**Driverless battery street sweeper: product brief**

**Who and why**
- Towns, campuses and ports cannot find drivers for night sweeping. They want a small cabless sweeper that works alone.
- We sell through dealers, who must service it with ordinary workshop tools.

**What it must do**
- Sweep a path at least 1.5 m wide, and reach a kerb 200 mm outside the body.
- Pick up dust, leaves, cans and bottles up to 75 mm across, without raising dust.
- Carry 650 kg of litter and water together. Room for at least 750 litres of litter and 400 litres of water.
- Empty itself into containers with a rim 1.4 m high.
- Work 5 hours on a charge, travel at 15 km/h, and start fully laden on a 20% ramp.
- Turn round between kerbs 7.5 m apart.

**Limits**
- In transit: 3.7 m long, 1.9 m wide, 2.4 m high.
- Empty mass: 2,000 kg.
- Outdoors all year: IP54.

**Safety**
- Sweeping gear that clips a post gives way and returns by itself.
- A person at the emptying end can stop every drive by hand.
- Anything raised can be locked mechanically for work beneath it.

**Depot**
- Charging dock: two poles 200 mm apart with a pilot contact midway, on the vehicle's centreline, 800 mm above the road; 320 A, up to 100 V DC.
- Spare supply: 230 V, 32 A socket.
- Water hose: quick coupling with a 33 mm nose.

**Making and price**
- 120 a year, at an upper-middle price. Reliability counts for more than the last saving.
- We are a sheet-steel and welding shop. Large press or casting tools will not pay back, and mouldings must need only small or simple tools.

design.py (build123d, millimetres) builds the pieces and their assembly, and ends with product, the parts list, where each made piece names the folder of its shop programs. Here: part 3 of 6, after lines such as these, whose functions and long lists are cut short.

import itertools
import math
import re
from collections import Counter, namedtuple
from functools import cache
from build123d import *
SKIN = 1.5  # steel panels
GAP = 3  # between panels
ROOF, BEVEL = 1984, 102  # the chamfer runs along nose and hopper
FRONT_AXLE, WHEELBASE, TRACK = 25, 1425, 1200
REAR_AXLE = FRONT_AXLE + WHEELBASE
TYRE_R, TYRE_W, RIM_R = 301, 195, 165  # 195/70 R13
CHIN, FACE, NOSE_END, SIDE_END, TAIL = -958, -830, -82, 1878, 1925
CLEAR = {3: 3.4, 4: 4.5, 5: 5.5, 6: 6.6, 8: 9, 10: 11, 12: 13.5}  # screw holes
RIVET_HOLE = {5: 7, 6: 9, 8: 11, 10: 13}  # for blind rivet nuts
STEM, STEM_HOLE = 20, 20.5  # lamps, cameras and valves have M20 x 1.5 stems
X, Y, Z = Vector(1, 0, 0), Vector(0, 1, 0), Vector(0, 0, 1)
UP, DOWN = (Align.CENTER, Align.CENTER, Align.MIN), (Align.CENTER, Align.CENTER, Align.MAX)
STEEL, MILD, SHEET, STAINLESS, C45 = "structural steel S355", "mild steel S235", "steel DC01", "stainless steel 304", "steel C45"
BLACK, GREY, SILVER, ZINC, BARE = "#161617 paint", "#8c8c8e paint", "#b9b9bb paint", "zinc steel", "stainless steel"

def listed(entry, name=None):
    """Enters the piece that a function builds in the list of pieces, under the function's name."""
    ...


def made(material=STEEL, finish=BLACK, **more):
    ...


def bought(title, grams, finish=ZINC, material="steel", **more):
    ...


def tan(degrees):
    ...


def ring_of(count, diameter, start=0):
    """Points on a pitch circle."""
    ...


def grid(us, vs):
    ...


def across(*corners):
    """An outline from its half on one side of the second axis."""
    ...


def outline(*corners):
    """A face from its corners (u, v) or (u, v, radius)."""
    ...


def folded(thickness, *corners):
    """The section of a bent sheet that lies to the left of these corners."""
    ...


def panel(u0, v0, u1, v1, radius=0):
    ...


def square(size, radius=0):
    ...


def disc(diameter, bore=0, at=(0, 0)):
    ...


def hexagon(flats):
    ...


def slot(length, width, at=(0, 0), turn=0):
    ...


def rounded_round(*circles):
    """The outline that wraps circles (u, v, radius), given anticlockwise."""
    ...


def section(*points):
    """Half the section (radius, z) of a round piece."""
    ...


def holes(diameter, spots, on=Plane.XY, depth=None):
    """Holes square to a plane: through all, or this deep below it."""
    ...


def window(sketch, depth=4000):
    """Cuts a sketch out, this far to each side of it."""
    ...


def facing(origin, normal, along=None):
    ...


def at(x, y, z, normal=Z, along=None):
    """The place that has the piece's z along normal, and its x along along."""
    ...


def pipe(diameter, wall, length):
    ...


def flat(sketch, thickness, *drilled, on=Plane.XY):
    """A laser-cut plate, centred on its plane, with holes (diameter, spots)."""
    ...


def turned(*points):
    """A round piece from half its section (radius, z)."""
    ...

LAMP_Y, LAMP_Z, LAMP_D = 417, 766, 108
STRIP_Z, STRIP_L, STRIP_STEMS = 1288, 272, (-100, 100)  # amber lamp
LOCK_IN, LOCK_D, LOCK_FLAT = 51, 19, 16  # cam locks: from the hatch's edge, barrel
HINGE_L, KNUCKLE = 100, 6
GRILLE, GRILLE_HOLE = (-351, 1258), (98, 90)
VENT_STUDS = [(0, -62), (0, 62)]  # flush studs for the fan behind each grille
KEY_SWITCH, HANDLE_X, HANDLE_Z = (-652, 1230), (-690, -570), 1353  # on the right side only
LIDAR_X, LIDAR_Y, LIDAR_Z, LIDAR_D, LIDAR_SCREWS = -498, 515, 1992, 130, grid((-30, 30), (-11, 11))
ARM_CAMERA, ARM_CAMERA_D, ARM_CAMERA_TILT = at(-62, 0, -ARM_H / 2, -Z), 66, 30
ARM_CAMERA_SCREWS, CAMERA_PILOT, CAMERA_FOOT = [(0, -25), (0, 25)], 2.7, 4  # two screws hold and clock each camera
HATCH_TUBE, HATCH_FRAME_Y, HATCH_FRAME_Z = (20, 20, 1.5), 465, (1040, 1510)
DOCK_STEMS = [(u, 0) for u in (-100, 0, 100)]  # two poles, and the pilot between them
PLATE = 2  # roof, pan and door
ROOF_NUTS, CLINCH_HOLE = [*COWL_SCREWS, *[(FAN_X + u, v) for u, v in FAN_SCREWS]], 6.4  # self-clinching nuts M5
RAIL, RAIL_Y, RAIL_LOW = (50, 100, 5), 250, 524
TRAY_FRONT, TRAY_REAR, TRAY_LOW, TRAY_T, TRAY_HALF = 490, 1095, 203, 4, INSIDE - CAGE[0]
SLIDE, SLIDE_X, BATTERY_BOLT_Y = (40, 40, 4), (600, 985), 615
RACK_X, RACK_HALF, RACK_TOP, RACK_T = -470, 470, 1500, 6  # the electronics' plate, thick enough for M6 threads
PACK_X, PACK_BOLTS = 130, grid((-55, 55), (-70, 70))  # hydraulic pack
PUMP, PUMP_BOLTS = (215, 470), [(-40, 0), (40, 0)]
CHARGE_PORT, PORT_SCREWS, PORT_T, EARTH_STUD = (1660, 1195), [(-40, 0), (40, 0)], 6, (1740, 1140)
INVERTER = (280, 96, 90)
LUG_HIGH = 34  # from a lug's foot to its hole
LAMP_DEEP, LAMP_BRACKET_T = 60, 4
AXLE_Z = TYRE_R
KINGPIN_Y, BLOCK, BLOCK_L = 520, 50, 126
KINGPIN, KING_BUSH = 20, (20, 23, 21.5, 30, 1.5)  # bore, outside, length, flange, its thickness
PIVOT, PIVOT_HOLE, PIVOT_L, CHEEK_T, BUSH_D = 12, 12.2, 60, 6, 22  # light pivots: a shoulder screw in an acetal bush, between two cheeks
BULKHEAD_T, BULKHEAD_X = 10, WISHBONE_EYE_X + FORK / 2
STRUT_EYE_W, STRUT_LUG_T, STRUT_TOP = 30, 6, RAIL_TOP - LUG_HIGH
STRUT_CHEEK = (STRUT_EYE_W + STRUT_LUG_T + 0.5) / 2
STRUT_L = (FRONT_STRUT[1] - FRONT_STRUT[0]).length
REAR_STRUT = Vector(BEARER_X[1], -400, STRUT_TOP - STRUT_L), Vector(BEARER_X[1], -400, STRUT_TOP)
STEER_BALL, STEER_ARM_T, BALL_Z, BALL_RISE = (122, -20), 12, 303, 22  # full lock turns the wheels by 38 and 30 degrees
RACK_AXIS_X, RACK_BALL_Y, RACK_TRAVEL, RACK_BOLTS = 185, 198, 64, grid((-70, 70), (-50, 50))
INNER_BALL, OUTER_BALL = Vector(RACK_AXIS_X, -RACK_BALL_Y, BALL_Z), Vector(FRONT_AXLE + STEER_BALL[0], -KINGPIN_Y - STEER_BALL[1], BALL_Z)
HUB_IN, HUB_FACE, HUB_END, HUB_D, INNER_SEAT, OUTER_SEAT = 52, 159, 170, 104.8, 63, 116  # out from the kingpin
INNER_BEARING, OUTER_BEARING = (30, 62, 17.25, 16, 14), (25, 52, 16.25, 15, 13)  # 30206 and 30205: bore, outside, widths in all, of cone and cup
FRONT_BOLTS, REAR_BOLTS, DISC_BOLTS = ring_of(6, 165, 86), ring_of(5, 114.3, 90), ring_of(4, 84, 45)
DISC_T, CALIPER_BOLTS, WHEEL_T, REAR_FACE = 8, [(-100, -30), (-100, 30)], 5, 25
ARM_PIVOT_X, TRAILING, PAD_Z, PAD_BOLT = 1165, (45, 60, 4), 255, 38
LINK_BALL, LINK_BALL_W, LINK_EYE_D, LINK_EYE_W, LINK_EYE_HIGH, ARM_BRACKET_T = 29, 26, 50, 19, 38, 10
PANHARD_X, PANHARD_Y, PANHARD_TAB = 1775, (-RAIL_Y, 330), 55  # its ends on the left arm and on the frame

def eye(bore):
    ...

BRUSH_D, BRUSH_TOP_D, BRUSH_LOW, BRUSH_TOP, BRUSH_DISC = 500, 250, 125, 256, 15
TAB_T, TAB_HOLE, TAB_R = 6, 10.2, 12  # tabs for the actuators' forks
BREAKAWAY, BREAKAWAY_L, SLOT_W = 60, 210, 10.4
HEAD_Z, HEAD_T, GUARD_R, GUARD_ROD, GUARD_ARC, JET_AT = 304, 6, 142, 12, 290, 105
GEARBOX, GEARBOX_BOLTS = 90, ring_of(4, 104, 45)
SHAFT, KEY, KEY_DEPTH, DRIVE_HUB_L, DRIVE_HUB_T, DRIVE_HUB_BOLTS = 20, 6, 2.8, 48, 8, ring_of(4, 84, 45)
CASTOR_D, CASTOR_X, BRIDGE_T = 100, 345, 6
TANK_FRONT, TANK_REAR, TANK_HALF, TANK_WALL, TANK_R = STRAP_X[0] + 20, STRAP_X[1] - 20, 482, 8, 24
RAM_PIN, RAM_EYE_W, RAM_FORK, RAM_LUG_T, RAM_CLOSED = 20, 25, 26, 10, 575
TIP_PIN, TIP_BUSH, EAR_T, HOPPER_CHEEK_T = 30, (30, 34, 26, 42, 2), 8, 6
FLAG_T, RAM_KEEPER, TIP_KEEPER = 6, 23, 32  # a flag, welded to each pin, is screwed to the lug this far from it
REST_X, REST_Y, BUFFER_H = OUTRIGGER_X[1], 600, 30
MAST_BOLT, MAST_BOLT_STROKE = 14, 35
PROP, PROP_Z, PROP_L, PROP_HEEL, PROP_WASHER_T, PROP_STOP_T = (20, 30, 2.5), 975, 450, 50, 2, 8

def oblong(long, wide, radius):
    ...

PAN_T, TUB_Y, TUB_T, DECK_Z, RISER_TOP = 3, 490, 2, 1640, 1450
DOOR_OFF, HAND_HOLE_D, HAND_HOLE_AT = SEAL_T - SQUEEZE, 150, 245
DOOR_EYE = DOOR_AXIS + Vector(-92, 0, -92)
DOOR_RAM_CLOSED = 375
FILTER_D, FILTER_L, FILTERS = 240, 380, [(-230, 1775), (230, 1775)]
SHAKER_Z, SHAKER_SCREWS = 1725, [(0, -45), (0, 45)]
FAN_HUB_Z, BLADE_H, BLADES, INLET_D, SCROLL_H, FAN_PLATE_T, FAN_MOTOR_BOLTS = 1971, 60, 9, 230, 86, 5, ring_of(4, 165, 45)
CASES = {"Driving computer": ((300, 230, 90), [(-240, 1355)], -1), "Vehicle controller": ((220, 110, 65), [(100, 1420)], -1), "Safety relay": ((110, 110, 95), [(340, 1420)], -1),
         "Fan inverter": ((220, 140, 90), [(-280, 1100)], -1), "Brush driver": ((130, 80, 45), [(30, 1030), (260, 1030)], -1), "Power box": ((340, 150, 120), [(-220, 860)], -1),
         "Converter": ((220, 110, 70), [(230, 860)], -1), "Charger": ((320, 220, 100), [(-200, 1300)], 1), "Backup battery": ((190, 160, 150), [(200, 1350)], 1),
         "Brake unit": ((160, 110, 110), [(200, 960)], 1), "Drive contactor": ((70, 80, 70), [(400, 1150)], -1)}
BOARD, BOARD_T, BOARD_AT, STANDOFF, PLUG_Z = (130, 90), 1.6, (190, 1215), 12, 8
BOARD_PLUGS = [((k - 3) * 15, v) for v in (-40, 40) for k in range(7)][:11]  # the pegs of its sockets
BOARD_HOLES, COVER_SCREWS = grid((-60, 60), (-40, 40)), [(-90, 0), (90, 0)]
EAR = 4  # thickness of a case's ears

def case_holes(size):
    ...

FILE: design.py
@bought("die-cast cover IP66 for a mounting plate, with gasket and a sealing sleeve for each cable", 420, "aluminium", "aluminium")
def make_board_cover():
    wide, long, high = BOARD[0] / 2 + 10, BOARD[1] / 2 + 28, 42
    with BuildPart() as cover:
        extrude(panel(-wide, -long, wide, long, 8), high)
        extrude(slot(2 * COVER_SCREWS[1][0] + 24, 30), EAR)
        extrude(panel(3 - wide, 3 - long, wide - 3, long - 3, 5), high - 3, mode=Mode.SUBTRACT)
        holes(CLEAR[6], COVER_SCREWS)
        for u, v in BOARD_PLUGS[:-1]:  # the last socket is for service
            holes(8, [(0, 0)], facing((u, math.copysign(long, v), STANDOFF - RACK_T + PLUG_Z), Y * v), 3)
    return cover.part


@made()
def make_tank_stop():
    return flat(outline((-50, 0), (50, 0), (35, 70, 10), (-35, 70, 10)), 5, on=Plane.XZ)


@made(SHEET)
def make_hatch_stop():
    return flat(panel(-30, -14, 30, 14, 4), SKIN)


@made(STAINLESS)
def make_door_eye():
    return eye(BUSH_D)


@made(STAINLESS)
def make_door_ram_lug():
    # It reaches from the deck to the roof, so the door's cylinder doesn't bend the filters' wall
    low, high = DECK_Z + SKIN - DOOR_EYE.Z, ROOF - PLATE - DOOR_EYE.Z
    return flat(panel(low, 0, high, LUG_HIGH + 22), RAM_LUG_T, (RAM_PIN + 0.2, [(0, LUG_HIGH)]), (6, [(0, LUG_HIGH - RAM_KEEPER)]))


# ---- Fasteners. Screws in tapped holes go in with medium thread locker; each pivot's nut is tightened on a shoulder or a sleeve, and nothing turns on a thread
PITCH = {3: 0.5, 4: 0.7, 5: 0.8, 6: 1, 8: 1.25, 10: 1.5, 12: 1.75, 16: 2, 20: 2.5}
CAP_HEADS = {4: (7, 4, 3), 5: (8.5, 5, 4), 6: (10, 6, 5), 8: (13, 8, 6)}  # across, high, key
BUTTON_HEADS = {3: (5.7, 1.65, 2), 5: (9.5, 2.75, 3), 6: (10.5, 3.3, 4)}
HEXAGONS = {8: (13, 5.3), 10: (16, 6.4), 12: (18, 7.5), 16: (24, 10), 20: (30, 12.5)}  # across flats, high
WASHER_T, END_WASHER_T, DARK_ZINC = 1.6, 4, "dark grey zinc flake"


def thread(d, start, end, male=False, pitch=None):
    return {"male": male, "d": d, "pitch": pitch or PITCH[d], "from": list(start), "to": list(end)}


def tapped(d, spots, z0, z1):
    return [thread(d, (*spot, z0), (*spot, z1)) for spot in spots]


def screw(standard, d, length):
    with BuildPart() as piece:
        extrude(disc(d), -length)
        if standard == "ISO4017":
            extrude(hexagon(HEXAGONS[d][0]), HEXAGONS[d][1])
            return piece.part
        wide, high, key = {"ISO4762": CAP_HEADS, "ISO7380": BUTTON_HEADS, "ISO10642": {5: (11.2, 0, 3)}, "ISO4026": {8: (8, 0, 4)}}[standard][d]
        if standard == "ISO4762":
            extrude(disc(wide), high)
        elif standard == "ISO7380":
            revolve(section((0, 0), (wide / 2, 0), (wide / 2, high * 0.2), (wide * 0.38, high * 0.72), (key * 0.65, high), (0, high)), Axis.Z)
        elif standard == "ISO10642":
            Cone(d / 2, wide / 2, (wide - d) / 2, align=DOWN)
        extrude(Plane.XY.offset(high) * hexagon(key), -key * 0.6, mode=Mode.SUBTRACT)
    return piece.part


def lock_nut(d):
    flats, (body, high) = HEXAGONS[d][0], {8: (6.8, 9.2), 10: (8.4, 11.4), 16: (14.8, 19.6)}.get(d, (0.9 * d, 1.2 * d))
    with BuildPart() as nut:
        extrude(hexagon(flats), body)
        extrude(disc(flats * 0.9), high)
        holes(d, [(0, 0)])
    return nut.part


def fastener(name, size, finish=ZINC):
    """A screw or lock nut by its standard and size, such as ISO4762 M8x20."""
    standard, sizes = size.split(" M")
    d, *length = (float(n) for n in sizes.split("x"))
    return listed({"bought": size, "finish": finish}, name)(lambda: lock_nut(d) if standard == "ISO7040" else screw(standard, d, *length))


def pivot_bolt(name, d, length):
    """A bolt with a plain shank, to ISO 4014."""
    threads = [thread(d, (0, 0, 2 * d + (12 if length > 125 else 6) - length), (0, 0, -length), True)]
    entry = {"bought": f"hexagon bolt with shank, ISO 4014, M{d} x {length}, 10.9", "grams": round(d * d * (length + 2 * d) / 162), "material": "steel", "finish": ZINC, "threads": threads}
    return listed(entry, name)(lambda: screw("ISO4017", d, length))


@listed({"bought": "ISO7089 M20"})
def make_axle_washer():
    return pipe(37, 8, 3)


@bought("all-metal lock nut ISO 10513 M20 x 1.5, class 10", 62, threads=[thread(20, (0, 0, 0), (0, 0, 18), pitch=1.5)])
def make_axle_nut():
    with BuildPart() as nut:
        extrude(hexagon(HEXAGONS[20][0]), 18)
        holes(20, [(0, 0)])
    return nut.part


@bought("small washer ISO 7092 for M12, 13 x 20 x 2", 3)
def make_prop_washer():
    return pipe(20, 3.5, PROP_WASHER_T)


@listed({"bought": "STUD M4x10"})
def make_vent_stud():
    return turned((0, 0), (2, 0), (2, 10), (0, 10))


@listed({"bought": "ISO4032 M4"})
def make_vent_nut():
    with BuildPart() as nut:
        extrude(hexagon(7), 3.2)
        holes(4, [(0, 0)])
    return nut.part


@listed({"bought": "TAPPING 3.5x9.5", "finish": DARK_ZINC})
def make_camera_screw():
    return turned((0, 2.9), (2.25, 2.9), (3.3, 1.7), (3.3, 0), (1.75, 0), (1.75, -6.7), (0.35, -9.5), (0, -9.5))


@listed({"bought": "ISO7089 M6", "finish": DARK_ZINC})
def make_bumper_washer():
    return pipe(12, 2.8, WASHER_T)


@bought("heavy washer DIN 6340 for M8, 8.4 x 23 x 4", 11)
def make_shaft_washer():
    return pipe(23, 7.3, END_WASHER_T)


@listed({"bought": "CLINCH M5", "finish": BARE})
def make_clinch_nut():
    return turned((2.5, 2), (4.35, 2), (4.35, 0), (CLINCH_HOLE / 2, 0), (CLINCH_HOLE / 2, -0.9), (2.5, -0.9))


def rivet_nut(name, d, depth):
    # Drawn as set, flush, without the head's cone and the collar behind the wall
    r, neck = RIVET_HOLE[d] / 2, d + 0.5 - depth
    entry = {"bought": f"knurled blind rivet nut M{d}, countersunk head, steel", "grams": round(d * d / 16, 1), "material": "steel", "finish": ZINC, "threads": tapped(d, [(0, 0)], neck, -depth)}
    return listed(entry, name)(lambda: turned((r - 0.7, 0), (r, 0), (r, 0.4 - depth), (r - 0.4, -depth), (d / 2, -depth), (d / 2, neck), (r - 0.7, neck)))


@bought("ring terminal M6 for 6 mm2, with toothed washer", 4, "copper", "copper")
def make_earth_terminal():
    with BuildPart() as terminal:
        extrude(rounded_round((0, 0, 6), (14, 0, 3.5)), WASHER_T)
        extrude(Plane.YZ.offset(12) * disc(6, at=(0, 3.2)), 10)
        holes(CLEAR[6], [(0, 0)])
    return terminal.part


def grommet(name, hole, bore, sheet=PLATE, membrane=False):
    """Its cone is pushed through the sheet, and catches behind it. A membrane is pierced for each cable, and closes round it."""
    r, lip, barb, tip = hole / 2, 2.5, 0.8, -sheet - 4
    grams = round((hole ** 2 - bore ** 2) * (sheet + 6) / 1000, 1)
    entry = {"bought": f"push-in rubber grommet for a {hole} mm hole in {sheet} mm sheet, {'membrane' if membrane else 'bore'} {bore}", "grams": grams, "material": "rubber", "finish": "black rubber"}
    middle = [(bore / 2, 0.5), (0, 0.5), (0, 2)] if membrane else [(bore / 2, 2)]
    return listed(entry, name)(lambda: turned((r + lip, 2, 0.8), (r + lip, 0), (r, 0), (r, -sheet), (r + barb, -sheet), (r - 1, tip), (bore / 2, tip), *middle))


@listed({"bought": "ROD M10x400", "finish": BARE, "material": STAINLESS})
def make_filter_rod():
    return turned((0, 0), (5, 0), (5, -400), (0, -400))


@listed({"bought": "DIN315 M10"})
def make_wing_nut():
    with BuildPart() as nut:
        Cone(10, 8, 13, align=UP)
        extrude(Plane.XZ * outline(*across((9, 4.6), (25, 23), (17, 26), (6, 13))), 2, both=True)
        holes(10, [(0, 0)])
    return nut.part


@listed({"bought": f"STANDOFF M3x{STANDOFF}"})
def make_standoff():
    return pipe(4.2, 0.6, STANDOFF)


def flanged_bush(bore, outside, length, flange, thick):
    return turned((bore / 2 + 0.04, thick), (flange / 2, thick), (flange / 2, 0), (outside / 2 + 0.02, 0), (outside / 2 + 0.02, thick - length), (bore / 2 + 0.04, thick - length))


@bought("flanged composite bush 20 x 23 x 21.5, flange 30", 19, "bronze", "steel, bronze and PTFE")
def make_block_bush():
    return flanged_bush(*KING_BUSH)


@bought("flanged composite bush 30 x 34 x 26, flange 42", 48, "bronze", "steel, bronze and PTFE")
def make_tip_bush():
    return flanged_bush(*TIP_BUSH)


# ---- Wheels and running gear
RIM_W, RIM_LIP, RIM_WALL, HUB_BORE = 140, 180, 4, 68  # 5.5J x 13
DISC_Z = KINGPIN_Y + HUB_FACE - TRACK / 2  # the front wheel's seat, from its middle
WHEEL_TITLE = "steel wheel 5.5J x 13 with tyre 195/70 R13"
BALL, BRAKE_DISC_D, AXLE_HALF = 22, 230, 545
MOTOR_AT, MOTOR_D, MOTOR_L = (175, 10), 190, 250  # behind and above the rear axle


@bought(WHEEL_TITLE, 8000, "#1c1c1d rubber", "rubber")
def make_tyre():
    side = [(RIM_R, RIM_W / 2), (RIM_LIP + 1, RIM_W / 2), (RIM_LIP + 14, TYRE_W / 2 - 4), (TYRE_R - 42, TYRE_W / 2 + 1, 10), (TYRE_R, TYRE_W / 2 - 10, 26)]
    with BuildPart() as tyre:
        revolve(section(*side, *[(r, -z, *rest) for r, z, *rest in reversed(side)]), Axis.Z)
        for z in (-45, -15, 15, 45):  # tread
            extrude(Plane.XY.offset(z) * disc(2 * TYRE_R + 2, 2 * TYRE_R - 10), 2.5, both=True, mode=Mode.SUBTRACT)
    return tyre.part


def steel_wheel(dish, *drilled):
    """A rim with its dish, whose inner face runs through these corners from the bore outward."""
    half, well = RIM_W / 2, RIM_R - RIM_WALL
    lip = [(RIM_R, half), (RIM_LIP, half), (RIM_LIP, half + RIM_WALL + 2), (RIM_LIP - 2, half + RIM_WALL + 4), (RIM_R, half + RIM_WALL + 2), (well, half)]
    with BuildPart() as wheel:
        revolve(section(*lip, *[(r, -z, *rest) for r, z, *rest in reversed(lip)]), Axis.Z)
        revolve(Plane.XZ * folded(WHEEL_T, *dish), Axis.Z)
        for diameter, spots in drilled:
            holes(diameter, spots)
    return wheel.part


@bought(WHEEL_TITLE, 7500, BLACK)
def make_front_wheel():
    return steel_wheel([(HUB_D / 2 + 0.1, DISC_Z), (144, DISC_Z, 26), (147, 24), (RIM_R - 2, 24)], (CLEAR[12], FRONT_BOLTS))


@bought(WHEEL_TITLE, 7000, BLACK)
def make_rear_wheel():
    return steel_wheel([(HUB_BORE / 2, REAR_FACE), (78, REAR_FACE), (104, 62, 12), (150, 40), (RIM_R - 2, 40)], (CLEAR[12], REAR_BOLTS), (28, ring_of(12, 266)))


RACE_ANGLE = 14


def race(size, z):
    """The radius of a cup's track, this far from its back."""
    _, outside, _, _, wide = size
    return outside / 2 - 2.5 - (wide - z) * tan(RACE_ANGLE)


def bearing_cup(size):
    _, outside, _, _, wide = size
    return turned((outside / 2 + 0.01, 0, 1), (outside / 2 + 0.01, wide), (race(size, wide), wide), (race(size, 0), 0))


def bearing_cone(size):
    """The cone with its rollers and cage."""
    bore, _, back, wide, cup = size
    front = back - wide
    return turned((bore / 2, front), (race(size, front) - 0.05, front), (race(size, cup) - 0.05, cup), (bore / 2 + 6, cup), (bore / 2 + 6, back), (bore / 2, back, 1))


INNER_TITLE, OUTER_TITLE = "tapered wheel bearing 30 x 62 x 17.25, greased", "tapered wheel bearing 25 x 52 x 16.25, greased"


@bought(INNER_TITLE, 76, "ground steel", "bearing steel 100Cr6")
def make_inner_bearing_cup():
    return bearing_cup(INNER_BEARING)


@bought(INNER_TITLE, 154, "ground steel", "bearing steel 100Cr6")
def make_inner_bearing_cone():
    return bearing_cone(INNER_BEARING)


@bought(OUTER_TITLE, 50, "ground steel", "bearing steel 100Cr6")
def make_outer_bearing_cup():
    return bearing_cup(OUTER_BEARING)


@bought(OUTER_TITLE, 104, "ground steel", "bearing steel 100Cr6")
def make_outer_bearing_cone():
    return bearing_cone(OUTER_BEARING)


@bought("rotary shaft seal 40 x 62 x 8, type A, NBR", 22, "black rubber", "rubber NBR")
def make_hub_seal():
    return turned((20, 0), (31.12, 0), (31.12, 8), (29, 8), (29, 2), (23, 2), (22, 6), (20, 6))


@bought("grease cap 52", 45, BLACK)
def make_hub_cap():
    r = OUTER_BEARING[1] / 2 + 0.1
    return turned((0, 3), (34, 3, 1), (34, 0), (r, 0), (r, -8), (r - 1.2, -8), (r - 1.2, 1.5), (0, 1.5))


@bought("brake disc 230 x 8, four holes on 84", 2350, "ground steel", "cast iron")
def make_brake_disc():
    return flat(disc(BRAKE_DISC_D, 64), DISC_T, (CLEAR[8], DISC_BOLTS))


CALIPER_SEAT = 20  # out from the kingpin


@bought("hydraulic brake caliper, 38 mm piston, with pads", 1900, "grey paint", "cast iron", threads=tapped(10, CALIPER_BOLTS, 0, 18))
def make_caliper():
    with BuildPart() as caliper:
        extrude(outline((-76, -44, 12), (-76, 44, 12), (-126, 46, 14), (-142, 0, 90), (-126, -46, 14)), HUB_IN - CALIPER_SEAT + 22)
        extrude(Plane.XY.offset(HUB_IN - CALIPER_SEAT + 0.6) * disc(BRAKE_DISC_D + 6), -DISC_T - 1.2, mode=Mode.SUBTRACT)
        holes(10, CALIPER_BOLTS, facing((0, 0, 0), -Z), 18)
    return caliper.part


def spring_damper():
    with BuildPart() as strut:
        revolve(section((0, 14), (14, 14), (14, 78), (40, 78), (40, STRUT_L - 48), (8, STRUT_L - 48), (8, STRUT_L - 14), (0, STRUT_L - 14)), Axis.Z)
        with Locations((0, 0, 0), (0, 0, STRUT_L)):
            Cylinder(16, STRUT_EYE_W, rotation=(0, 90, 0))
        holes(PIVOT_HOLE, [(0, 0), (0, STRUT_L)], Plane.YZ)
    return strut.part


# Each carries the laden vehicle at the length drawn; a threaded seat trims it. The front one works at 0.65 of the wheel's travel, the rear one at 1.28
@bought(f"spring damper {STRUT_L:.0f} between rubber-bushed eyes at 8.0 kN, 220 N/mm, adjustable seat, stops at 18 each way", 4000, "red paint")
def make_front_strut():
    return spring_damper()


@bought(f"spring damper {STRUT_L:.0f} between rubber-bushed eyes at 4.4 kN, 130 N/mm, adjustable seat, stops at 35 each way", 3600, "red paint")
def make_rear_strut():
    return spring_damper()


RACK_TITLE = "electric steering rack, 600 W motor, worm 18:1, absolute angle encoder, travel 128, CAN"
RACK_FOOT = RACK_AXIS_X - FRONT_AXLE - BULKHEAD_X - BULKHEAD_T  # its bar lies this far from its foot
RACK_MOTOR = (110, RACK_FOOT + 10)


@bought(RACK_TITLE, 9500, "aluminium", "aluminium")
def make_steering_housing():
    with BuildPart() as housing:
        extrude(panel(-90, -66, 90, 66, 12), 10)
        extrude(panel(-48, -34, 48, RACK_MOTOR[0], 16), RACK_FOOT + 56)
        extrude(Plane.YZ * disc(58, at=(0, RACK_FOOT)), 100, both=True)
        extrude(Plane.XZ.offset(-RACK_MOTOR[0]) * disc(88, at=(0, RACK_MOTOR[1])), -110)
        holes(26.1, [(0, RACK_FOOT)], Plane.YZ)
        holes(CLEAR[10], RACK_BOLTS)
    return housing.part


@bought(RACK_TITLE, 1700, "ground steel")
def make_steering_bar():
    with BuildPart() as bar:
        extrude(Plane.XZ * disc(26), RACK_BALL_Y - 18, both=True)
        for side in (-1, 1):
            extrude(slot(44, 26, (0, side * (RACK_BALL_Y - 9)), 90), STEER_ARM_T / 2, both=True)
        holes(PIVOT_HOLE, [(0, -RACK_BALL_Y), (0, RACK_BALL_Y)])
    return bar.part


TIE_TITLE, PANHARD_TITLE = "tie rod with two ball joints M12", "Panhard rod with two ball joints M12"
LINK_TITLE = "weld-on ball eye GF 20, sealed, with spacers, 67 kN static"
STUD_THREAD = [thread(12, (0, 0, -BALL_RISE - 10), (0, 0, -BALL_RISE - 29), True)]


def ball_rod(length):
    with BuildPart() as rod:
        extrude(Plane.YZ * disc(16), length)
        with Locations((0, 0, -7), (length, 0, -7)):
            Cylinder(17, 23, align=UP)
        with Locations((0, 0, 0), (length, 0, 0)):
            Sphere(BALL / 2 + 0.05, mode=Mode.SUBTRACT)
    return rod.part


def ball_stud():
    with BuildPart() as stud:
        Sphere(BALL / 2)
        revolve(section((0, 0), (6, 0), (6, 6 - BALL_RISE), (11, 4 - BALL_RISE), (11, -BALL_RISE), (6, -BALL_RISE), (6, -BALL_RISE - 29), (0, -BALL_RISE - 29)), Axis.Z)
    return stud.part


@bought(TIE_TITLE, 750, BLACK)
def make_tie_rod():
    return ball_rod((OUTER_BALL - INNER_BALL).length)


@bought(TIE_TITLE, 90, threads=STUD_THREAD)
def make_ball_stud():
    return ball_stud()


@bought(PANHARD_TITLE, 1180, BLACK)
def make_panhard_rod():
    return ball_rod(PANHARD_Y[1] - PANHARD_Y[0])


@bought(PANHARD_TITLE, 90, threads=STUD_THREAD)
def make_panhard_stud():
    return ball_stud()


@bought(LINK_TITLE, 300, BLACK, STEEL)
def make_link_eye():
    r = LINK_EYE_D / 2
    with BuildPart() as housing:
        extrude(disc(LINK_EYE_D), LINK_EYE_W / 2, both=True)
        extrude(panel(0, -r, LINK_EYE_HIGH, r), LINK_EYE_W / 2, both=True)
        Sphere(LINK_BALL / 2 + 0.05, mode=Mode.SUBTRACT)
        holes(26, [(0, 0)])
    return housing.part


@bought(LINK_TITLE, 45, "ground steel")
def make_link_ball():
    with BuildPart() as ball:
        Sphere(LINK_BALL / 2)
        extrude(disc(24), LINK_BALL_W / 2, both=True)
        extrude(disc(LINK_EYE_D), LINK_BALL_W / 2, both=True, mode=Mode.INTERSECT)
        holes(KINGPIN, [(0, 0)])
    return ball.part


AXLE_TITLE = "electric drive axle, 1900 N m peak, 22:1 with differential, 76.8 V 7.5 kW motor with resolver, drum brakes and parking brake"
PAD_BOLTS = grid((-PAD_BOLT, PAD_BOLT), (-RAIL_Y, RAIL_Y))


@bought(AXLE_TITLE, 82000, BLACK, threads=tapped(12, PAD_BOLTS, PAD_Z - AXLE_Z, PAD_Z - AXLE_Z + 26))
def make_axle_housing():
    eye = (REAR_STRUT[0].X - REAR_AXLE, REAR_STRUT[0].Z - AXLE_Z)
    with BuildPart() as housing:
        extrude(Plane.XZ * disc(68), AXLE_HALF, both=True)
        extrude(Plane.XZ.offset(30) * rounded_round((0, 0, 105), (*MOTOR_AT, 90)), 110)  # gear case
        extrude(Plane.XZ.offset(30) * disc(MOTOR_D, at=MOTOR_AT), -MOTOR_L)
        extrude(Plane.XZ.offset(30 - MOTOR_L) * disc(150, at=MOTOR_AT), -45)  # parking brake
        for side in (-1, 1):
            extrude(Plane.XZ.offset(side * (AXLE_HALF - 3)) * disc(222), 3, both=True)  # the drum's back plate
            extrude(Plane.XZ.offset(side * RAIL_Y) * outline(*across((55, PAD_Z - AXLE_Z), (55, -14), (30, 0))), 25, both=True)
            for cheek in (-1, 1):
                extrude(Plane.XZ.offset(side * REAR_STRUT[0].Y + cheek * STRUT_CHEEK) * rounded_round((0, 0, 30), (*eye, 18)), STRUT_LUG_T / 2, both=True)
        holes(PIVOT_HOLE, [eye], Plane.XZ)
        holes(12, PAD_BOLTS, Plane.XY.offset(PAD_Z - AXLE_Z + 26), 26)
        holes(32.1, [(0, 0)], Plane.XZ)
    return housing.part


@bought(AXLE_TITLE, 9000, BLACK, threads=tapped(12, REAR_BOLTS, 0, -20))
def make_half_shaft():
    back = AXLE_HALF + 1 - TRACK / 2 - REAR_FACE
    with BuildPart() as shaft:
        revolve(section((0, 20), (HUB_BORE / 2 - 0.1, 20, 6), (HUB_BORE / 2 - 0.1, 0), (74, 0), (80, -10), (106, -14, 6), (106, back), (16, back), (16, -520), (0, -520)), Axis.Z)
        holes(12, REAR_BOLTS, depth=20)
    return shaft.part


@bought("castor wheel 100 x 32, polyurethane, plain bore 12", 260, "black plastic", "PA6")
def make_nozzle_wheel():
    return turned((6.1, 0.3), (14, 0.3), (16, 3), (CASTOR_D / 2, 3, 5), (CASTOR_D / 2, 32, 5), (16, 32), (14, 34.7), (6.1, 34.7))


SHOULDER_L = 35
SHOULDER_SCREWS = {10: (8, 13, 16, 7, 5), 12: (10, 16, 18, 9, 6), 20: (16, 22, 30, 14, 10)}  # thread, its length, head across, high, key


def shoulder_screw(name, shank, shoulder):
    """To ISO 7379; its ground shank stands on z = 0."""
    d, length, head, high, key = SHOULDER_SCREWS[shank]
    top = shoulder + high

    def make():
        with BuildPart() as piece:
            revolve(section((0, -length), (d / 2, -length), (d / 2, 0), (shank / 2, 0), (shank / 2, shoulder), (head / 2, shoulder), (head / 2, top), (0, top)), Axis.Z)
            extrude(Plane.XY.offset(top) * hexagon(key), 1 - key, mode=Mode.SUBTRACT)
        return piece.part
    grams = round((shank ** 2 * shoulder + d ** 2 * length + head ** 2 * high) / 170)
    entry = {"bought": f"shoulder screw {shank} x {shoulder}, M{d}, 12.9, hardened and ground", "grams": grams, "material": "steel", "finish": ZINC, "threads": [thread(d, (0, 0, 0), (0, 0, -length), True)]}
    return listed(entry, name)(make)


# ---- Actuators, cylinders and motors, but for the brushes' own. Each lies along x, with its pin along z
ACTUATOR_TITLE, ACTUATOR_CLOSED, ACTUATOR_FORK = "linear actuator 24 V, 1500 N, 25 mm/s, stroke 125, self-locking, with potentiometer and CAN, IP66", 240, 19.6
FORK_BOLT_L, SPACER_L = 20, 13.8
RAM_TITLE = "hydraulic cylinder 40/25 x 400, eye ends for 20 mm pins, 180 bar, with load-holding valve and stroke sensor"
DOOR_RAM_TITLE = "hydraulic cylinder 32/20 x 200, eye ends for 20 mm pins, 180 bar, with load-holding valve and stroke sensor"
RAM_NECK, RAM_BASE, PISTON, PORT_X, SENSOR_X = 24, 42, 32, 46, 100


def fork(way):
    with BuildPart() as end:
        extrude(slot(44, 22, (way * 11, 0)), ACTUATOR_FORK / 2, both=True)
        window(panel(-20, -20, 20, 20), TAB_T / 2 + 0.3)
        holes(TAB_HOLE, [(0, 0)])
    return end.part


@bought(ACTUATOR_TITLE, 1150, "aluminium", "aluminium")
def make_actuator_case():
    with BuildPart() as case:
        add(fork(1))
        extrude(Plane.YZ.offset(22) * slot(82, 40, (21, 0)), 35)
        extrude(Plane.YZ.offset(57) * disc(32, 20.2), 148)
        extrude(Plane.YZ.offset(57) * disc(38, at=(42, 0)), 80)
    return case.part


@bought(ACTUATOR_TITLE, 250, BARE)
def make_actuator_rod():
    with BuildPart() as rod:
        add(fork(-1))
        extrude(Plane.YZ.offset(-22) * disc(20), 22 + 57 - ACTUATOR_CLOSED)
    return rod.part


@bought(f"spacer sleeve 10.2 x 16 x {SPACER_L}", 2, "white plastic", "PA6")
def make_pin_spacer():
    return pipe(16, 2.9, SPACER_L)


BREAKAWAY_TITLE = "gas spring 10/22 with eyes, stroke 70, 900 N"


@bought(BREAKAWAY_TITLE, 80, "chrome")
def make_breakaway_rod():
    with BuildPart() as rod:
        extrude(Plane.YZ * slot(34, 20, (0, 7), 90), TAB_T / 2, both=True)
        extrude(Plane.XY.offset(22) * disc(10), 100)
        holes(TAB_HOLE, [(0, 0)], Plane.YZ)
    return rod.part

@bought(BREAKAWAY_TITLE, 180, BLACK)
def make_breakaway_tube():
    with BuildPart() as case:
        extrude(Plane.XY.offset(BREAKAWAY_L - 18) * disc(22), -100)
        extrude(Plane.XY.offset(BREAKAWAY_L - 26) * disc(10.1), -100, mode=Mode.SUBTRACT)
        extrude(Plane.YZ * slot(34, 20, (0, BREAKAWAY_L - 7), 90), ACTUATOR_FORK / 2, both=True)
        holes(TAB_HOLE, [(0, BREAKAWAY_L)], Plane.YZ)
    return case.part


def ram_eye(way):
    with BuildPart() as end:
        extrude(disc(2 * RAM_PIN), RAM_EYE_W / 2, both=True)
        extrude(Pos(way * RAM_NECK / 2, 0) * panel(-RAM_NECK / 2, -16, RAM_NECK / 2, 16), RAM_EYE_W / 2, both=True)
        holes(RAM_PIN + 0.2, [(0, 0)])
    return end.part


def ram_barrel(bore, rod, closed, stroke):
    front = closed - RAM_NECK - 12
    with BuildPart() as barrel:
        extrude(Plane.YZ.offset(RAM_NECK) * disc(bore * 1.25), front - RAM_NECK)
        extrude(Plane.XZ * slot(50, 22, (PORT_X + 10, 0)), -bore * 0.625 - 12)  # valve block with both ports
        holes(bore, [(0, 0)], Plane.YZ.offset(RAM_BASE + PISTON + stroke), PISTON + stroke)
        holes(rod + 0.1, [(0, 0)], Plane.YZ.offset(front), 100)
        add(ram_eye(1))
    return barrel.part


def ram_rod(bore, rod, closed):
    with BuildPart() as piece:
        extrude(Plane.YZ.offset(RAM_BASE - closed) * disc(bore - 0.1), PISTON)
        extrude(Plane.YZ.offset(RAM_BASE - closed) * disc(rod - 0.02), closed - RAM_BASE - RAM_NECK + 2)
        add(ram_eye(-1))
    return piece.part


@bought(RAM_TITLE, 4100, BLACK)
def make_cylinder_barrel():
    return ram_barrel(40, 25, RAM_CLOSED, 400)


@bought(RAM_TITLE, 2420, "chrome")
def make_cylinder_rod():
    return ram_rod(40, 25, RAM_CLOSED)


@bought(DOOR_RAM_TITLE, 2000, BLACK)
def make_door_cylinder_barrel():
    return ram_barrel(32, 20, DOOR_RAM_CLOSED, 200)


@bought(DOOR_RAM_TITLE, 1150, "chrome")
def make_door_cylinder_rod():
    return ram_rod(32, 20, DOOR_RAM_CLOSED)


BRUSH_MOTOR_TITLE = "brushless gear motor 76.8 V 250 W, 25:1, 20 N m, with Hall sensors, IP65"
FAN_MOTOR_TITLE = "brushless motor 76.8 V 5 kW, 3800 rpm, 13 N m, with Hall sensors, IP65"
KEY_L, GEARBOX_H, BRUSH_MOTOR_H, FAN_MOTOR_D, FAN_MOTOR_H = 36, 56, 196, 210, 140
SHAFT_END = 1 - DRIVE_HUB_L  # from the shoulder that the hub lies on
BRUSH_NECK, FAN_NECK = HEAD_Z - BRUSH_TOP - DRIVE_HUB_T, ROOF + FAN_PLATE_T - FAN_HUB_Z - DRIVE_HUB_T
END_THREAD = tapped(8, [(0, 0)], SHAFT_END, SHAFT_END + 22)


def keyed_shaft(neck):
    with BuildPart() as shaft:
        revolve(section((0, neck + 40), (12.5, neck + 40), (12.5, 0), (SHAFT / 2 - 0.01, 0), (SHAFT / 2 - 0.01, SHAFT_END + 1), (SHAFT / 2 - 1, SHAFT_END), (0, SHAFT_END)), Axis.Z)
        extrude(Plane.YZ.offset(SHAFT / 2 - 3.5) * slot(KEY_L, KEY, (0, SHAFT_END / 2), 90), KEY, mode=Mode.SUBTRACT)
        holes(8, [(0, 0)], facing((0, 0, SHAFT_END), -Z), 22)
    return shaft.part


@bought(f"parallel key DIN6885 A {KEY} x {KEY} x {KEY_L}, steel C45", 10, "ground steel")
def make_key():
    with BuildPart() as key:
        extrude(Plane.YZ.offset(SHAFT / 2 - 3.5) * slot(KEY_L, KEY, (0, SHAFT_END / 2), 90), KEY)
    return key.part


@bought(BRUSH_MOTOR_TITLE, 4300, BLACK, "aluminium", threads=tapped(8, GEARBOX_BOLTS, 0, 18))
def make_brush_motor():
    with BuildPart() as motor:
        extrude(square(GEARBOX, 4), GEARBOX_H)
        extrude(disc(75), BRUSH_MOTOR_H)
        fillet(motor.edges().group_by(Axis.Z)[-1], 4)
        extrude(disc(41.8), -5)
        holes(25.1, [(0, 0)], Plane.XY.offset(40.1), 50)
        holes(8, GEARBOX_BOLTS, Plane.XY.offset(18), 18)
    return motor.part


@bought(BRUSH_MOTOR_TITLE, 400, "blackened steel", threads=END_THREAD)
def make_brush_motor_shaft():
    return keyed_shaft(BRUSH_NECK)


@bought(FAN_MOTOR_TITLE, 15600, "aluminium", "aluminium", threads=tapped(8, FAN_MOTOR_BOLTS, 0, 18))
def make_fan_motor():
    with BuildPart() as motor:
        extrude(disc(FAN_MOTOR_D), FAN_MOTOR_H)
        chamfer(motor.edges().group_by(Axis.Z)[-1], 10)
        extrude(disc(59.8), -4)
        holes(25.1, [(0, 0)], Plane.XY.offset(40.1), 50)
        holes(8, FAN_MOTOR_BOLTS, Plane.XY.offset(18), 18)
    return motor.part


@bought(FAN_MOTOR_TITLE, 330, "ground steel", threads=END_THREAD)
def make_fan_motor_shaft():
    return keyed_shaft(FAN_NECK)


# The bristles are drawn as one cone
@bought("disc brush 500, polypropylene bristles on a 250 disc", 3200, "#2a2a2b plastic", "PP")
def make_brush():
    r, low = BRUSH_TOP_D / 2, BRUSH_LOW - BRUSH_TOP
    with BuildPart() as brush:
        revolve(section((22.6, 0), (r, 0, 4), (r + 4, -BRUSH_DISC + 2), (r + 8, -BRUSH_DISC), (BRUSH_D / 2, low), (BRUSH_D / 2 - 60, low), (r - 40, -BRUSH_DISC), (22.6, -BRUSH_DISC)), Axis.Z)
        holes(CLEAR[8], DRIVE_HUB_BOLTS)
    return brush.part


@bought("filter cartridge 240 x 380, polyester, 5 m2, one end closed", 2400, "white plastic", "PET")
def make_filter_cartridge():
    return turned((FILTER_D / 2, 0), (FILTER_D / 2, FILTER_L), (5.5, FILTER_L), (5.5, FILTER_L - 3), (95, FILTER_L - 3), (95, 0))


@bought("vibration motor 24 V 30 W, 300 N, IP65", 900, "aluminium", "aluminium", threads=tapped(6, SHAKER_SCREWS, 0, 14))
def make_filter_shaker():
    # It sits on the screen that holds the cartridges' ends, and shakes them whenever the fan stops
    with BuildPart() as shaker:
        extrude(panel(-30, -55, 30, 55, 6), 16)
        extrude(Plane.XZ * disc(60, at=(0, 42)), 50, both=True)
        holes(6, SHAKER_SCREWS, Plane.XY.offset(14), 14)
    return shaker.part


@bought("rubber blanking plug for a 150 hole", 220, "black rubber", "rubber EPDM")
def make_door_plug():
    r = HAND_HOLE_D / 2
    return turned((0, 6), (r + 8, 6, 2), (r + 8, 0), (r, 0), (r, -PLATE), (r + 2, -PLATE), (r - 3, -10), (r - 8, -10), (r - 8, 2), (0, 2))


@bought("stop buffer 40 x 30, solid polyurethane 90 Shore A, 1400 N/mm, 5 kN lasting, stud M8", 70, "black rubber", "polyurethane", threads=[thread(8, (0, 0, 0), (0, 0, -20), True)])
def make_hopper_buffer():
    return turned((0, BUFFER_H), (20, BUFFER_H, 3), (20, 0), (4, 0), (4, -20), (0, -20))


# ---- Supply, electronics, oil and water
BATTERY_X, BATTERY_HALF, BATTERY_LOW, BATTERY_H, BATTERY_FOOT = (500, 1085), 592, TRAY_LOW + TRAY_T + SLIDE[1], 268, 6
BATTERY_BOLTS = grid(SLIDE_X, (-BATTERY_BOLT_Y, BATTERY_BOLT_Y))
PACK_H, PLUG_D, PLUG_L, PLUG_STEP = 150, 17, 14, 20
CASE_SIZES = {**{name: size for name, (size, _, _) in CASES.items()}, "Traction inverter": INVERTER}
CASE_DATA = {  # what is bought, its grams and its plugs; every case and plug is sealed to IP65
    "Driving computer": ("fanless driving computer 24 V 150 W, with GNSS receiver, IMU, Ethernet and camera inputs", 5200, 14), "Vehicle controller": ("vehicle controller 24 V, three CAN buses, 16 switched outputs", 1100, 22),
    "Safety relay": ("two-channel safety relay 24 V", 500, 6), "Fan inverter": ("motor controller 76.8 V, 150 A peak, CAN", 3000, 5), "Brush driver": ("brushless driver 76.8 V, 15 A peak, CAN", 500, 4),
    "Power box": ("power distribution box 76.8 V, 250 A, 630 A peak, with fuses, precharge and two contactors", 6500, 13), "Converter": ("DC converter 76.8 V to 24 V, 1200 W, with fused outputs and a keyed main switch", 2200, 8),
    "Charger": ("on-board charger 230 V, 6.6 kW, CAN, with its own fan", 7000, 4), "Backup battery": ("backup battery 24 V 20 Ah with protection and fuse", 5500, 1),
    "Brake unit": ("electric brake master cylinder 24 V, two circuits, CAN", 3500, 5), "Drive contactor": ("safety contactor 24 V 60 A, two poles in series, with mirror contact", 450, 4),
    "Traction inverter": ("motor controller 76.8 V, 350 A peak, CAN, with brake output", 4200, 7)}


@bought("LiFePO4 battery 76.8 V 460 Ah, 630 A peak, with BMS on CAN, protection, thermistors, fuse, service switch and a 350 A charge port with its own contactors", 335000, "grey paint")
def make_battery():
    with BuildPart() as battery:
        extrude(panel(BATTERY_X[0], -BATTERY_HALF, BATTERY_X[1], BATTERY_HALF, 12), BATTERY_H)
        for x in SLIDE_X:
            extrude(panel(x - 25, -BATTERY_BOLT_Y - 18, x + 25, BATTERY_BOLT_Y + 18, 8), BATTERY_FOOT)
        holes(12, BATTERY_BOLTS)
    return battery.part


def plugs(name):
    """Where a case's plugs end, in one or two rows along its lower edge."""
    (wide, high, deep), count = CASE_SIZES[name], CASE_DATA[name][2]
    rows = 1 if count * PLUG_STEP <= wide - 10 else 2
    each_row = math.ceil(count / rows)
    step = min(2 * PLUG_STEP, (wide - 10) // each_row)
    return [((k % each_row - (each_row - 1) / 2) * step, -high / 2 - PLUG_L, deep * (k // each_row + 0.5) / rows + 2) for k in range(count)]


def case(name):
    """A bought electronics case on two mounting rails, with one or two rows of keyed plugs."""
    wide, high, deep = size = CASE_SIZES[name]

    def make():
        with BuildPart() as unit:
            extrude(Plane.XY.offset(2) * panel(-wide / 2, -high / 2, wide / 2, high / 2, 5), deep - 2)
            for side in (-1, 1):
                extrude(Pos(side * (wide / 2 + 8), 0) * panel(-11, -high / 2, 11, high / 2, 3), EAR)
            for spot in plugs(name):
                extrude(facing(spot, Y) * disc(PLUG_D), PLUG_L)
            holes(CLEAR[6], case_holes(size))
        return unit.part
    title, grams, _ = CASE_DATA[name]
    return listed({"bought": f"{title}, IP65", "grams": grams, "material": "aluminium", "finish": "aluminium"}, name)(make)


@bought("reversible hydraulic power pack 76.8 V 2 kW with CAN driver, 160 bar relief, 3 l, three 24 V selector valves and sensor sockets", 24000, "grey paint", threads=tapped(8, PACK_BOLTS, 0, 18))
def make_hydraulic_pack():
    with BuildPart() as pack:
        extrude(panel(-75, -85, 75, 85, 6), PACK_H)
        extrude(Plane.XZ.offset(85) * disc(125, at=(0, 80)), 185)  # motor
        extrude(Plane.XZ.offset(-85) * disc(146, at=(0, 80)), -190)  # reservoir
        for y in (-55, 0, 55):
            extrude(Plane.XY.offset(PACK_H) * panel(-70, y - 22, 40, y + 22, 4), 48)
        holes(8, PACK_BOLTS, Plane.XY.offset(18), 18)
    return pack.part


@bought("diaphragm water pump 24 V 60 W, 5 l/min, with strainer and pressure switch", 1600, "black plastic", "PP", threads=tapped(8, PUMP_BOLTS, 0, 18))
def make_water_pump():
    with BuildPart() as pump:
        extrude(panel(-55, -40, 55, 40, 6), 22)
        extrude(Plane.YZ.offset(-110) * disc(76, at=(0, 58)), 120)
        extrude(Plane.YZ.offset(10) * panel(-42, 16, 42, 100, 14), 50)
        holes(8, PUMP_BOLTS, Plane.XY.offset(18), 18)
    return pump.part


@bought("spin-weld tank fitting for a 25 hole, with hose barb", 20, "white plastic", "HDPE")
def make_tank_fitting():
    return turned((7, -TANK_WALL), (12.5, -TANK_WALL), (12.5, 0), (22, 0), (22, 4), (9.5, 4), (9.5, 24), (7, 24))


def tank_boss(*head):
    return turned((0, -TANK_WALL), (12.5, -TANK_WALL), (12.5, 0), (22, 0), (22, 4), *head)


@bought("spin-weld tank drain for a 25 hole, with screw cap", 30, "white plastic", "HDPE")
def make_tank_drain():
    return tank_boss((13, 4), (13, 14), (17, 14), (17, 30, 2), (0, 30))


@bought("water level sensor 24 V, 0 to 1 m, screwed into a spin-weld boss for a 25 hole", 70, "white plastic", "HDPE")
def make_level_sensor():
    return tank_boss((14, 4), (14, 18), (11, 18), (11, 40), (0, 40))


VENT_DEEP, VENT_EAR = 50, 3


# One blows in and the other out: 25 l/s hold the charger's 450 W to 15 K. Blades and mat are left out
@bought("filter fan 80 x 80, 24 V 8 W, 110 m3/h, IP54, with gasket", 260, "black plastic", "PA6")
def make_vent_fan():
    wide, high = GRILLE_HOLE
    with BuildPart() as fan:
        extrude(oblong(wide + 12, high + 12, 6), 12)
        extrude(slot(2 * VENT_STUDS[1][1] + 20, 24, turn=90), VENT_EAR)
        extrude(square(80, 4), VENT_DEEP)
        extrude(oblong(wide + 2, high + 2, 4), 6, mode=Mode.SUBTRACT)
        holes(76, [(0, 0)])
        extrude(Plane.XY.offset(VENT_DEEP) * oblong(78, 6, 0), -4)
        extrude(Plane.XY.offset(VENT_DEEP) * disc(34), -30)
        holes(CLEAR[4], VENT_STUDS)
    return fan.part


@bought("charging socket 230 V 32 A, flange 100 x 64", 250, "black plastic", "PA6")
def make_charging_socket():
    with BuildPart() as socket:
        extrude(panel(-50, -32, 50, 32, 8), 5)
        extrude(disc(58), 20)
        extrude(disc(50), -45)
        holes(46, [(0, 0)], Plane.XY.offset(20), 18)
        holes(CLEAR[5], PORT_SCREWS)
    return socket.part


# ---- Sensors, lamps and fittings
STEM_L, NUT_T, LIDAR_H = 18, 6, 52


def stems(*spots):
    return [thread(STEM, (*spot, 0), (*spot, -STEM_L), True, 1.5) for spot in spots or [(0, 0)]]


def on_stems(head, *spots):
    with BuildPart() as fitting:
        add(head)
        for spot in spots or [(0, 0)]:
            extrude(disc(STEM, at=spot), -STEM_L)
    return fitting.part


def lens(length, width, high):
    with BuildPart() as body:
        extrude(slot(length, width), high)
        fillet(body.edges().group_by(Axis.Z)[-1], min(high, width / 2) - 1)
    return body.part


STRIP_SPOTS = [(u, 0) for u in STRIP_STEMS]


@bought("thin panel nut M20 x 1.5, hexagon 26", 12, "brass", "brass", threads=[thread(STEM, (0, 0, 0), (0, 0, NUT_T), pitch=1.5)])
def make_panel_nut():
    with BuildPart() as nut:
        extrude(hexagon(26), NUT_T)
        holes(STEM, [(0, 0)])
    return nut.part


@bought("lidar scanner, 32 lines, 360 degrees, 24 V 12 W, Ethernet", 900, "#a9a9ab paint", "aluminium", threads=tapped(4, LIDAR_SCREWS, 0, 8))
def make_lidar():
    r = LIDAR_D / 2
    with BuildPart() as lidar:
        revolve(section((0, 0), (r - 8, 0), (r - 8, 6), (r, 7), (r, 34, 3), (r - 26, LIDAR_H, 20), (0, LIDAR_H)), Axis.Z)
        holes(4, LIDAR_SCREWS, Plane.XY.offset(8), 8)
    return lidar.part


@bought("GNSS antenna, stud M20", 180, SILVER, "ASA", threads=stems())
def make_antenna():
    return on_stems(turned((0, 0), (45, 0), (43, 18, 12), (0, 22)))


@bought("wide-angle camera 12 V 2 W over coax, stud M20", 70, "#9a9a9c paint", "aluminium", threads=stems())
def make_camera():
    return on_stems(turned((0, 0), (17, 0), (16, 11, 3), (9, 12), (8, 16, 4), (0, 17)))


@bought("fisheye camera 12 V 3 W over coax, 66 round, on a 30 degree base with a spigot", 160, "black plastic", "aluminium")
def make_arm_camera():
    r = ARM_CAMERA_D / 2
    with BuildPart() as camera:
        add(Rot(0, ARM_CAMERA_TILT, 0) * turned((0, -26), (r, -26), (r, 22, 3), (14, 22), (12, 27, 8), (0, 29)))
        split(bisect_by=Plane.XY)
        holes(7.5, ARM_CAMERA_SCREWS, Plane.XY.offset(40), 40 - CAMERA_FOOT)
        holes(3.8, ARM_CAMERA_SCREWS)
    return on_stems(camera.part)


LAMP_TITLE = "LED headlamp 108 with light ring and aiming screws, 24 V 18 W, stud M20"


@bought(LAMP_TITLE, 380, "black plastic", "aluminium", threads=[thread(STEM, (0, 0, -LAMP_DEEP), (0, 0, -LAMP_DEEP - STEM_L), True, 1.5)])
def make_headlamp():
    r, back = LAMP_D / 2, -LAMP_DEEP
    return turned((0, back - STEM_L), (STEM / 2, back - STEM_L), (STEM / 2, back), (r - 14, back), (r, -40), (r, -2), (r - 7, -2), (r - 7, -8), (34, -8), (32, 0, 10), (0, 3))


@bought(LAMP_TITLE, 25, "white plastic", "PC")
def make_headlamp_ring():
    return turned((36, -8), (LAMP_D / 2 - 8, -8), (LAMP_D / 2 - 8, 2, 3), (36, 2, 3))


@bought("amber LED bar lamp 272, 24 V 4 W", 140, "#f07800 plastic", "PC", threads=stems(*STRIP_SPOTS))
def make_amber_lamp():
    return on_stems(lens(STRIP_L, 24, 7), *STRIP_SPOTS)


@bought("red LED side marker lamp, 24 V 1 W", 40, "#c01808 plastic", "PC", threads=stems())
def make_marker_lamp():
    with BuildPart() as body:
        with BuildSketch():
            Ellipse(35, 20)
        extrude(amount=16)
        fillet(body.edges().group_by(Axis.Z)[-1], 10)
    return on_stems(body.part)


@bought("LED rear lamp with tail, stop, indicator and reversing lights, 24 V 12 W", 220, "#c01808 plastic", "PC", threads=stems())
def make_tail_lamp():
    return on_stems(lens(220, 60, 18))


@bought("ultrasonic range sensor 24 V, CAN, stud M20", 30, "black plastic", "PA6", threads=stems())
def make_sonar():
    return on_stems(turned((0, 0), (15, 0), (14, 4, 1), (0, 4)))


@bought("docking contact block, two poles of 350 A and a pilot contact", 700, "copper", "copper", threads=stems(*DOCK_STEMS))
def make_dock_contacts():
    return on_stems(lens(280, 60, 14), *DOCK_STEMS)


@bought("horn and reversing sounder 24 V 10 W, IP67, stud M20", 180, "black plastic", "PA6", threads=stems())
def make_horn():
    return on_stems(turned((0, 0), (35, 0), (35, 26, 6), (0, 26)))


MAST_BOLT_TITLE = f"locking bolt {MAST_BOLT}, stroke {MAST_BOLT_STROKE}, with a detent at each end, stud M20"


@bought(MAST_BOLT_TITLE, 190, BARE, STAINLESS, threads=stems())
def make_mast_bolt_guide():
    r, top = MAST_BOLT / 2 + 0.05, MAST_BOLT_STROKE + 10
    return turned((r, -STEM_L), (STEM / 2, -STEM_L), (STEM / 2, 0), (15, 0), (15, top, 2), (r, top), (r, top - 3), (r + 2, top - 3), (r + 2, 3), (r, 3))


@bought(MAST_BOLT_TITLE, 170, "yellow plastic", STAINLESS)
def make_mast_bolt():
    r, collar, knob = MAST_BOLT / 2, MAST_BOLT_STROKE + 3, 2 * MAST_BOLT_STROKE + 11
    return turned((0, -STEM_L), (r - 2, -STEM_L), (r, 3 - STEM_L), (r, collar), (r + 2, collar), (r + 2, collar + 4), (r, collar + 4), (r, knob), (17, knob), (17, knob + 14, 5), (0, knob + 14))


@bought("quick hose coupling, 33 mm nose, with check valve, panel stud M20", 210, "brass", "brass", threads=stems())
def make_water_inlet():
    with BuildPart() as inlet:
        add(on_stems(turned((0, 0), (22, 0), (22, 8), (16.6, 8), (16.6, 30), (0, 30))))
        holes(14, [(0, 0)])
    return inlet.part


@bought("needle valve for 8 mm hose with a through supply port, panel stud M20", 90, "chrome", "brass", threads=stems())
def make_spray_valve():
    return on_stems(turned((0, 0), (14, 0), (14, 4), (6, 4), (6, 10), (12, 10), (12, 22, 3), (0, 22)))


@bought("flat spray jet 0.6 l/min with anti-drip valve, stud M20", 60, "blackened steel", "brass", threads=stems())
def make_water_jet():
    return on_stems(turned((0, 0), (13, 0), (13, 8), (6, 18), (0, 18)))


@bought("key switch 24 V, two positions, stud M20", 60, "chrome", "zinc", threads=stems())
def make_key_switch():
    return on_stems(turned((0, 0), (15, 0), (14, 7, 2), (0, 7)))


STOP_TITLE = "mushroom emergency stop for a 22 hole, two NC contacts, turn to release, IP65"


@bought(STOP_TITLE, 42, "yellow plastic", "PA6", threads=[thread(22, (0, 0, -0.5), (0, 0, -13), True, 1.5)])
def make_stop_button_body():
    return turned((0, -47), (9, -47), (9, -13), (11, -13), (11, 0), (14.75, 0), (14.75, 11), (8.1, 11), (8.1, -4), (0, -4))


@bought(STOP_TITLE, 14, "red plastic", "PA6")
def make_stop_button_head():
    return turned((0, 1), (8, 1), (8, 20), (20, 20), (20, 34, 8), (0, 39))


@bought("fixing ring M22 x 1.5", 4, "grey plastic", "PA6", threads=[thread(22, (0, 0, 0), (0, 0, NUT_T), pitch=1.5)])
def make_stop_button_ring():
    return pipe(29, 3.5, NUT_T)


HANDLE_FEET = [(x - sum(HANDLE_X) / 2, 0) for x in HANDLE_X]


@bought("bow handle 120, M5", 70, "black plastic", "aluminium", threads=tapped(5, HANDLE_FEET, 0, 12))
def make_handle():
    (left, _), (right, _) = HANDLE_FEET
    with BuildPart() as handle:
        extrude(Plane.XZ * folded(10, (left + 5, 0), (left + 5, 22, 6), (right - 5, 22, 6), (right - 5, 0)), 7, both=True)
        holes(5, HANDLE_FEET, Plane.XY.offset(12), 12)
    return handle.part


# Hinges and locks lie in the skin's middle and outer plane; z points outward
HINGE_TITLE, HATCH_OPEN, LEAF_W = f"weld-on stop hinge {HINGE_L}, steel, stops at 95 degrees", 95, 18
LOCK_TITLE, CAM_L, CAM_Z = "quarter-turn lock 19 x 16 with square drive and detents, keyed alike", LOCK_IN + GAP + 10, -16.1


def hinge_leaf(side, *spans):
    with BuildPart() as leaf:
        for x0, x1 in spans:
            extrude(Plane.YZ.offset(x0) * disc(KNUCKLE), x1 - x0)
            extrude(Plane.XY.offset(-SKIN / 2) * Pos(0, side * LEAF_W / 2) * panel(x0, -LEAF_W / 2, x1, LEAF_W / 2), -SKIN)
    return leaf.part


@bought(HINGE_TITLE, 25, GREY)
def make_fixed_leaf():
    with BuildPart() as leaf:
        add(hinge_leaf(1, (-HINGE_L / 2, -25), (25, HINGE_L / 2)))
        extrude(Plane.YZ * disc(3), 25, both=True)
    return leaf.part


@bought(HINGE_TITLE, 18, GREY)
def make_moving_leaf():
    with BuildPart() as leaf:
        add(hinge_leaf(-1, (-24.8, 24.8)))
        holes(3.1, [(0, 0)], Plane.YZ)
    return leaf.part


@bought(LOCK_TITLE, 18, "chrome", "zinc", threads=[thread(LOCK_D, (0, 0, 0), (0, 0, -16), True, 1)])
def make_lock_barrel():
    with BuildPart() as barrel:
        extrude(disc(LOCK_D) & panel(-LOCK_D, -LOCK_FLAT / 2, LOCK_D, LOCK_FLAT / 2), -16)
        revolve(section((0, 0), (12, 0), (11, 3.5), (0, 3.5)), Axis.Z)
        holes(12.1, [(0, 0)])
        holes(15.2, [(0, 0)], Plane.XY.offset(3.5), 1.6)
    return barrel.part


@bought(LOCK_TITLE, 16, ZINC, "zinc", threads=tapped(4, [(0, 0)], CAM_Z - 2, CAM_Z + 8))
def make_lock_plug():
    with BuildPart() as plug:
        revolve(section((0, 3.5), (7.5, 3.5), (7.5, 2), (6, 2), (6, CAM_Z), (0, CAM_Z)), Axis.Z)
        extrude(Plane.XY.offset(CAM_Z) * square(6), -1.8)
        extrude(Plane.XY.offset(3.5) * panel(-4, -0.8, 4, 0.8), -6, mode=Mode.SUBTRACT)
        holes(4, [(0, 0)], Plane.XY.offset(CAM_Z + 8), 10)
    return plug.part


@bought(f"cranked cam {CAM_L}, square hole 6", 16)
def make_lock_cam():
    behind = -SKIN - 0.4
    with BuildPart() as cam:
        extrude(Plane.XZ * folded(2, (CAM_L, behind), (36, behind, 4), (20, CAM_Z, 3), (-9, CAM_Z)), 8, both=True)
        for side in (-1, 1):  # its edges are bevelled, and draw the hatch onto its seal
            extrude(Plane.YZ.offset(LOCK_IN - 8) * outline((side * 3, behind), (side * 8, behind), (side * 8, behind - 1.4)), CAM_L, dir=X, mode=Mode.SUBTRACT)
        window(square(6.1))
    return cam.part


@bought(LOCK_TITLE, 3, threads=[thread(LOCK_D, (0, 0, 0), (0, 0, 3), pitch=1)])
def make_lock_nut():
    with BuildPart() as nut:
        extrude(hexagon(22), 3)
        holes(LOCK_D, [(0, 0)])
    return nut.part


STAY_FOOT, STAY_HEAD = Vector(RACK_X - RACK_T / 2 - LUG_HIGH, -HATCH_FRAME_Y, 1000), Vector(FACE + SKIN + HATCH_TUBE[1] + LUG_HIGH, -HATCH_FRAME_Y, 1400)  # the front hatch's gas springs
FRONT_OPEN = 93  # degrees; the left spring is then fully out, at 698, just before the hinges' stops


@bought("gas spring 10/22 with forks, stroke 230, 180 N", 420, BLACK)
def make_gas_spring():
    length = (STAY_HEAD - STAY_FOOT).length
    with BuildPart() as spring:
        extrude(Plane.XY.offset(22) * disc(10), length - 44)
        extrude(Plane.XY.offset(length - 22) * disc(22), -300)
        add([at(0, 0, 0, X, Z) * fork(1), at(0, 0, length, X, Z) * fork(-1)])
    return spring.part


@bought("gas spring 10/22 with forks, 468 to 698, 180 N, with a steel locking tube 28 that catches the cylinder when fully out", 650, BLACK)
def make_locking_spring():
    # The tube is fixed to the rod's fork; fully out, its end stands before the cylinder's
    with BuildPart() as spring:
        add(make_gas_spring())
        extrude(Plane.XY.offset(24) * disc(28), 350)
    return spring.part
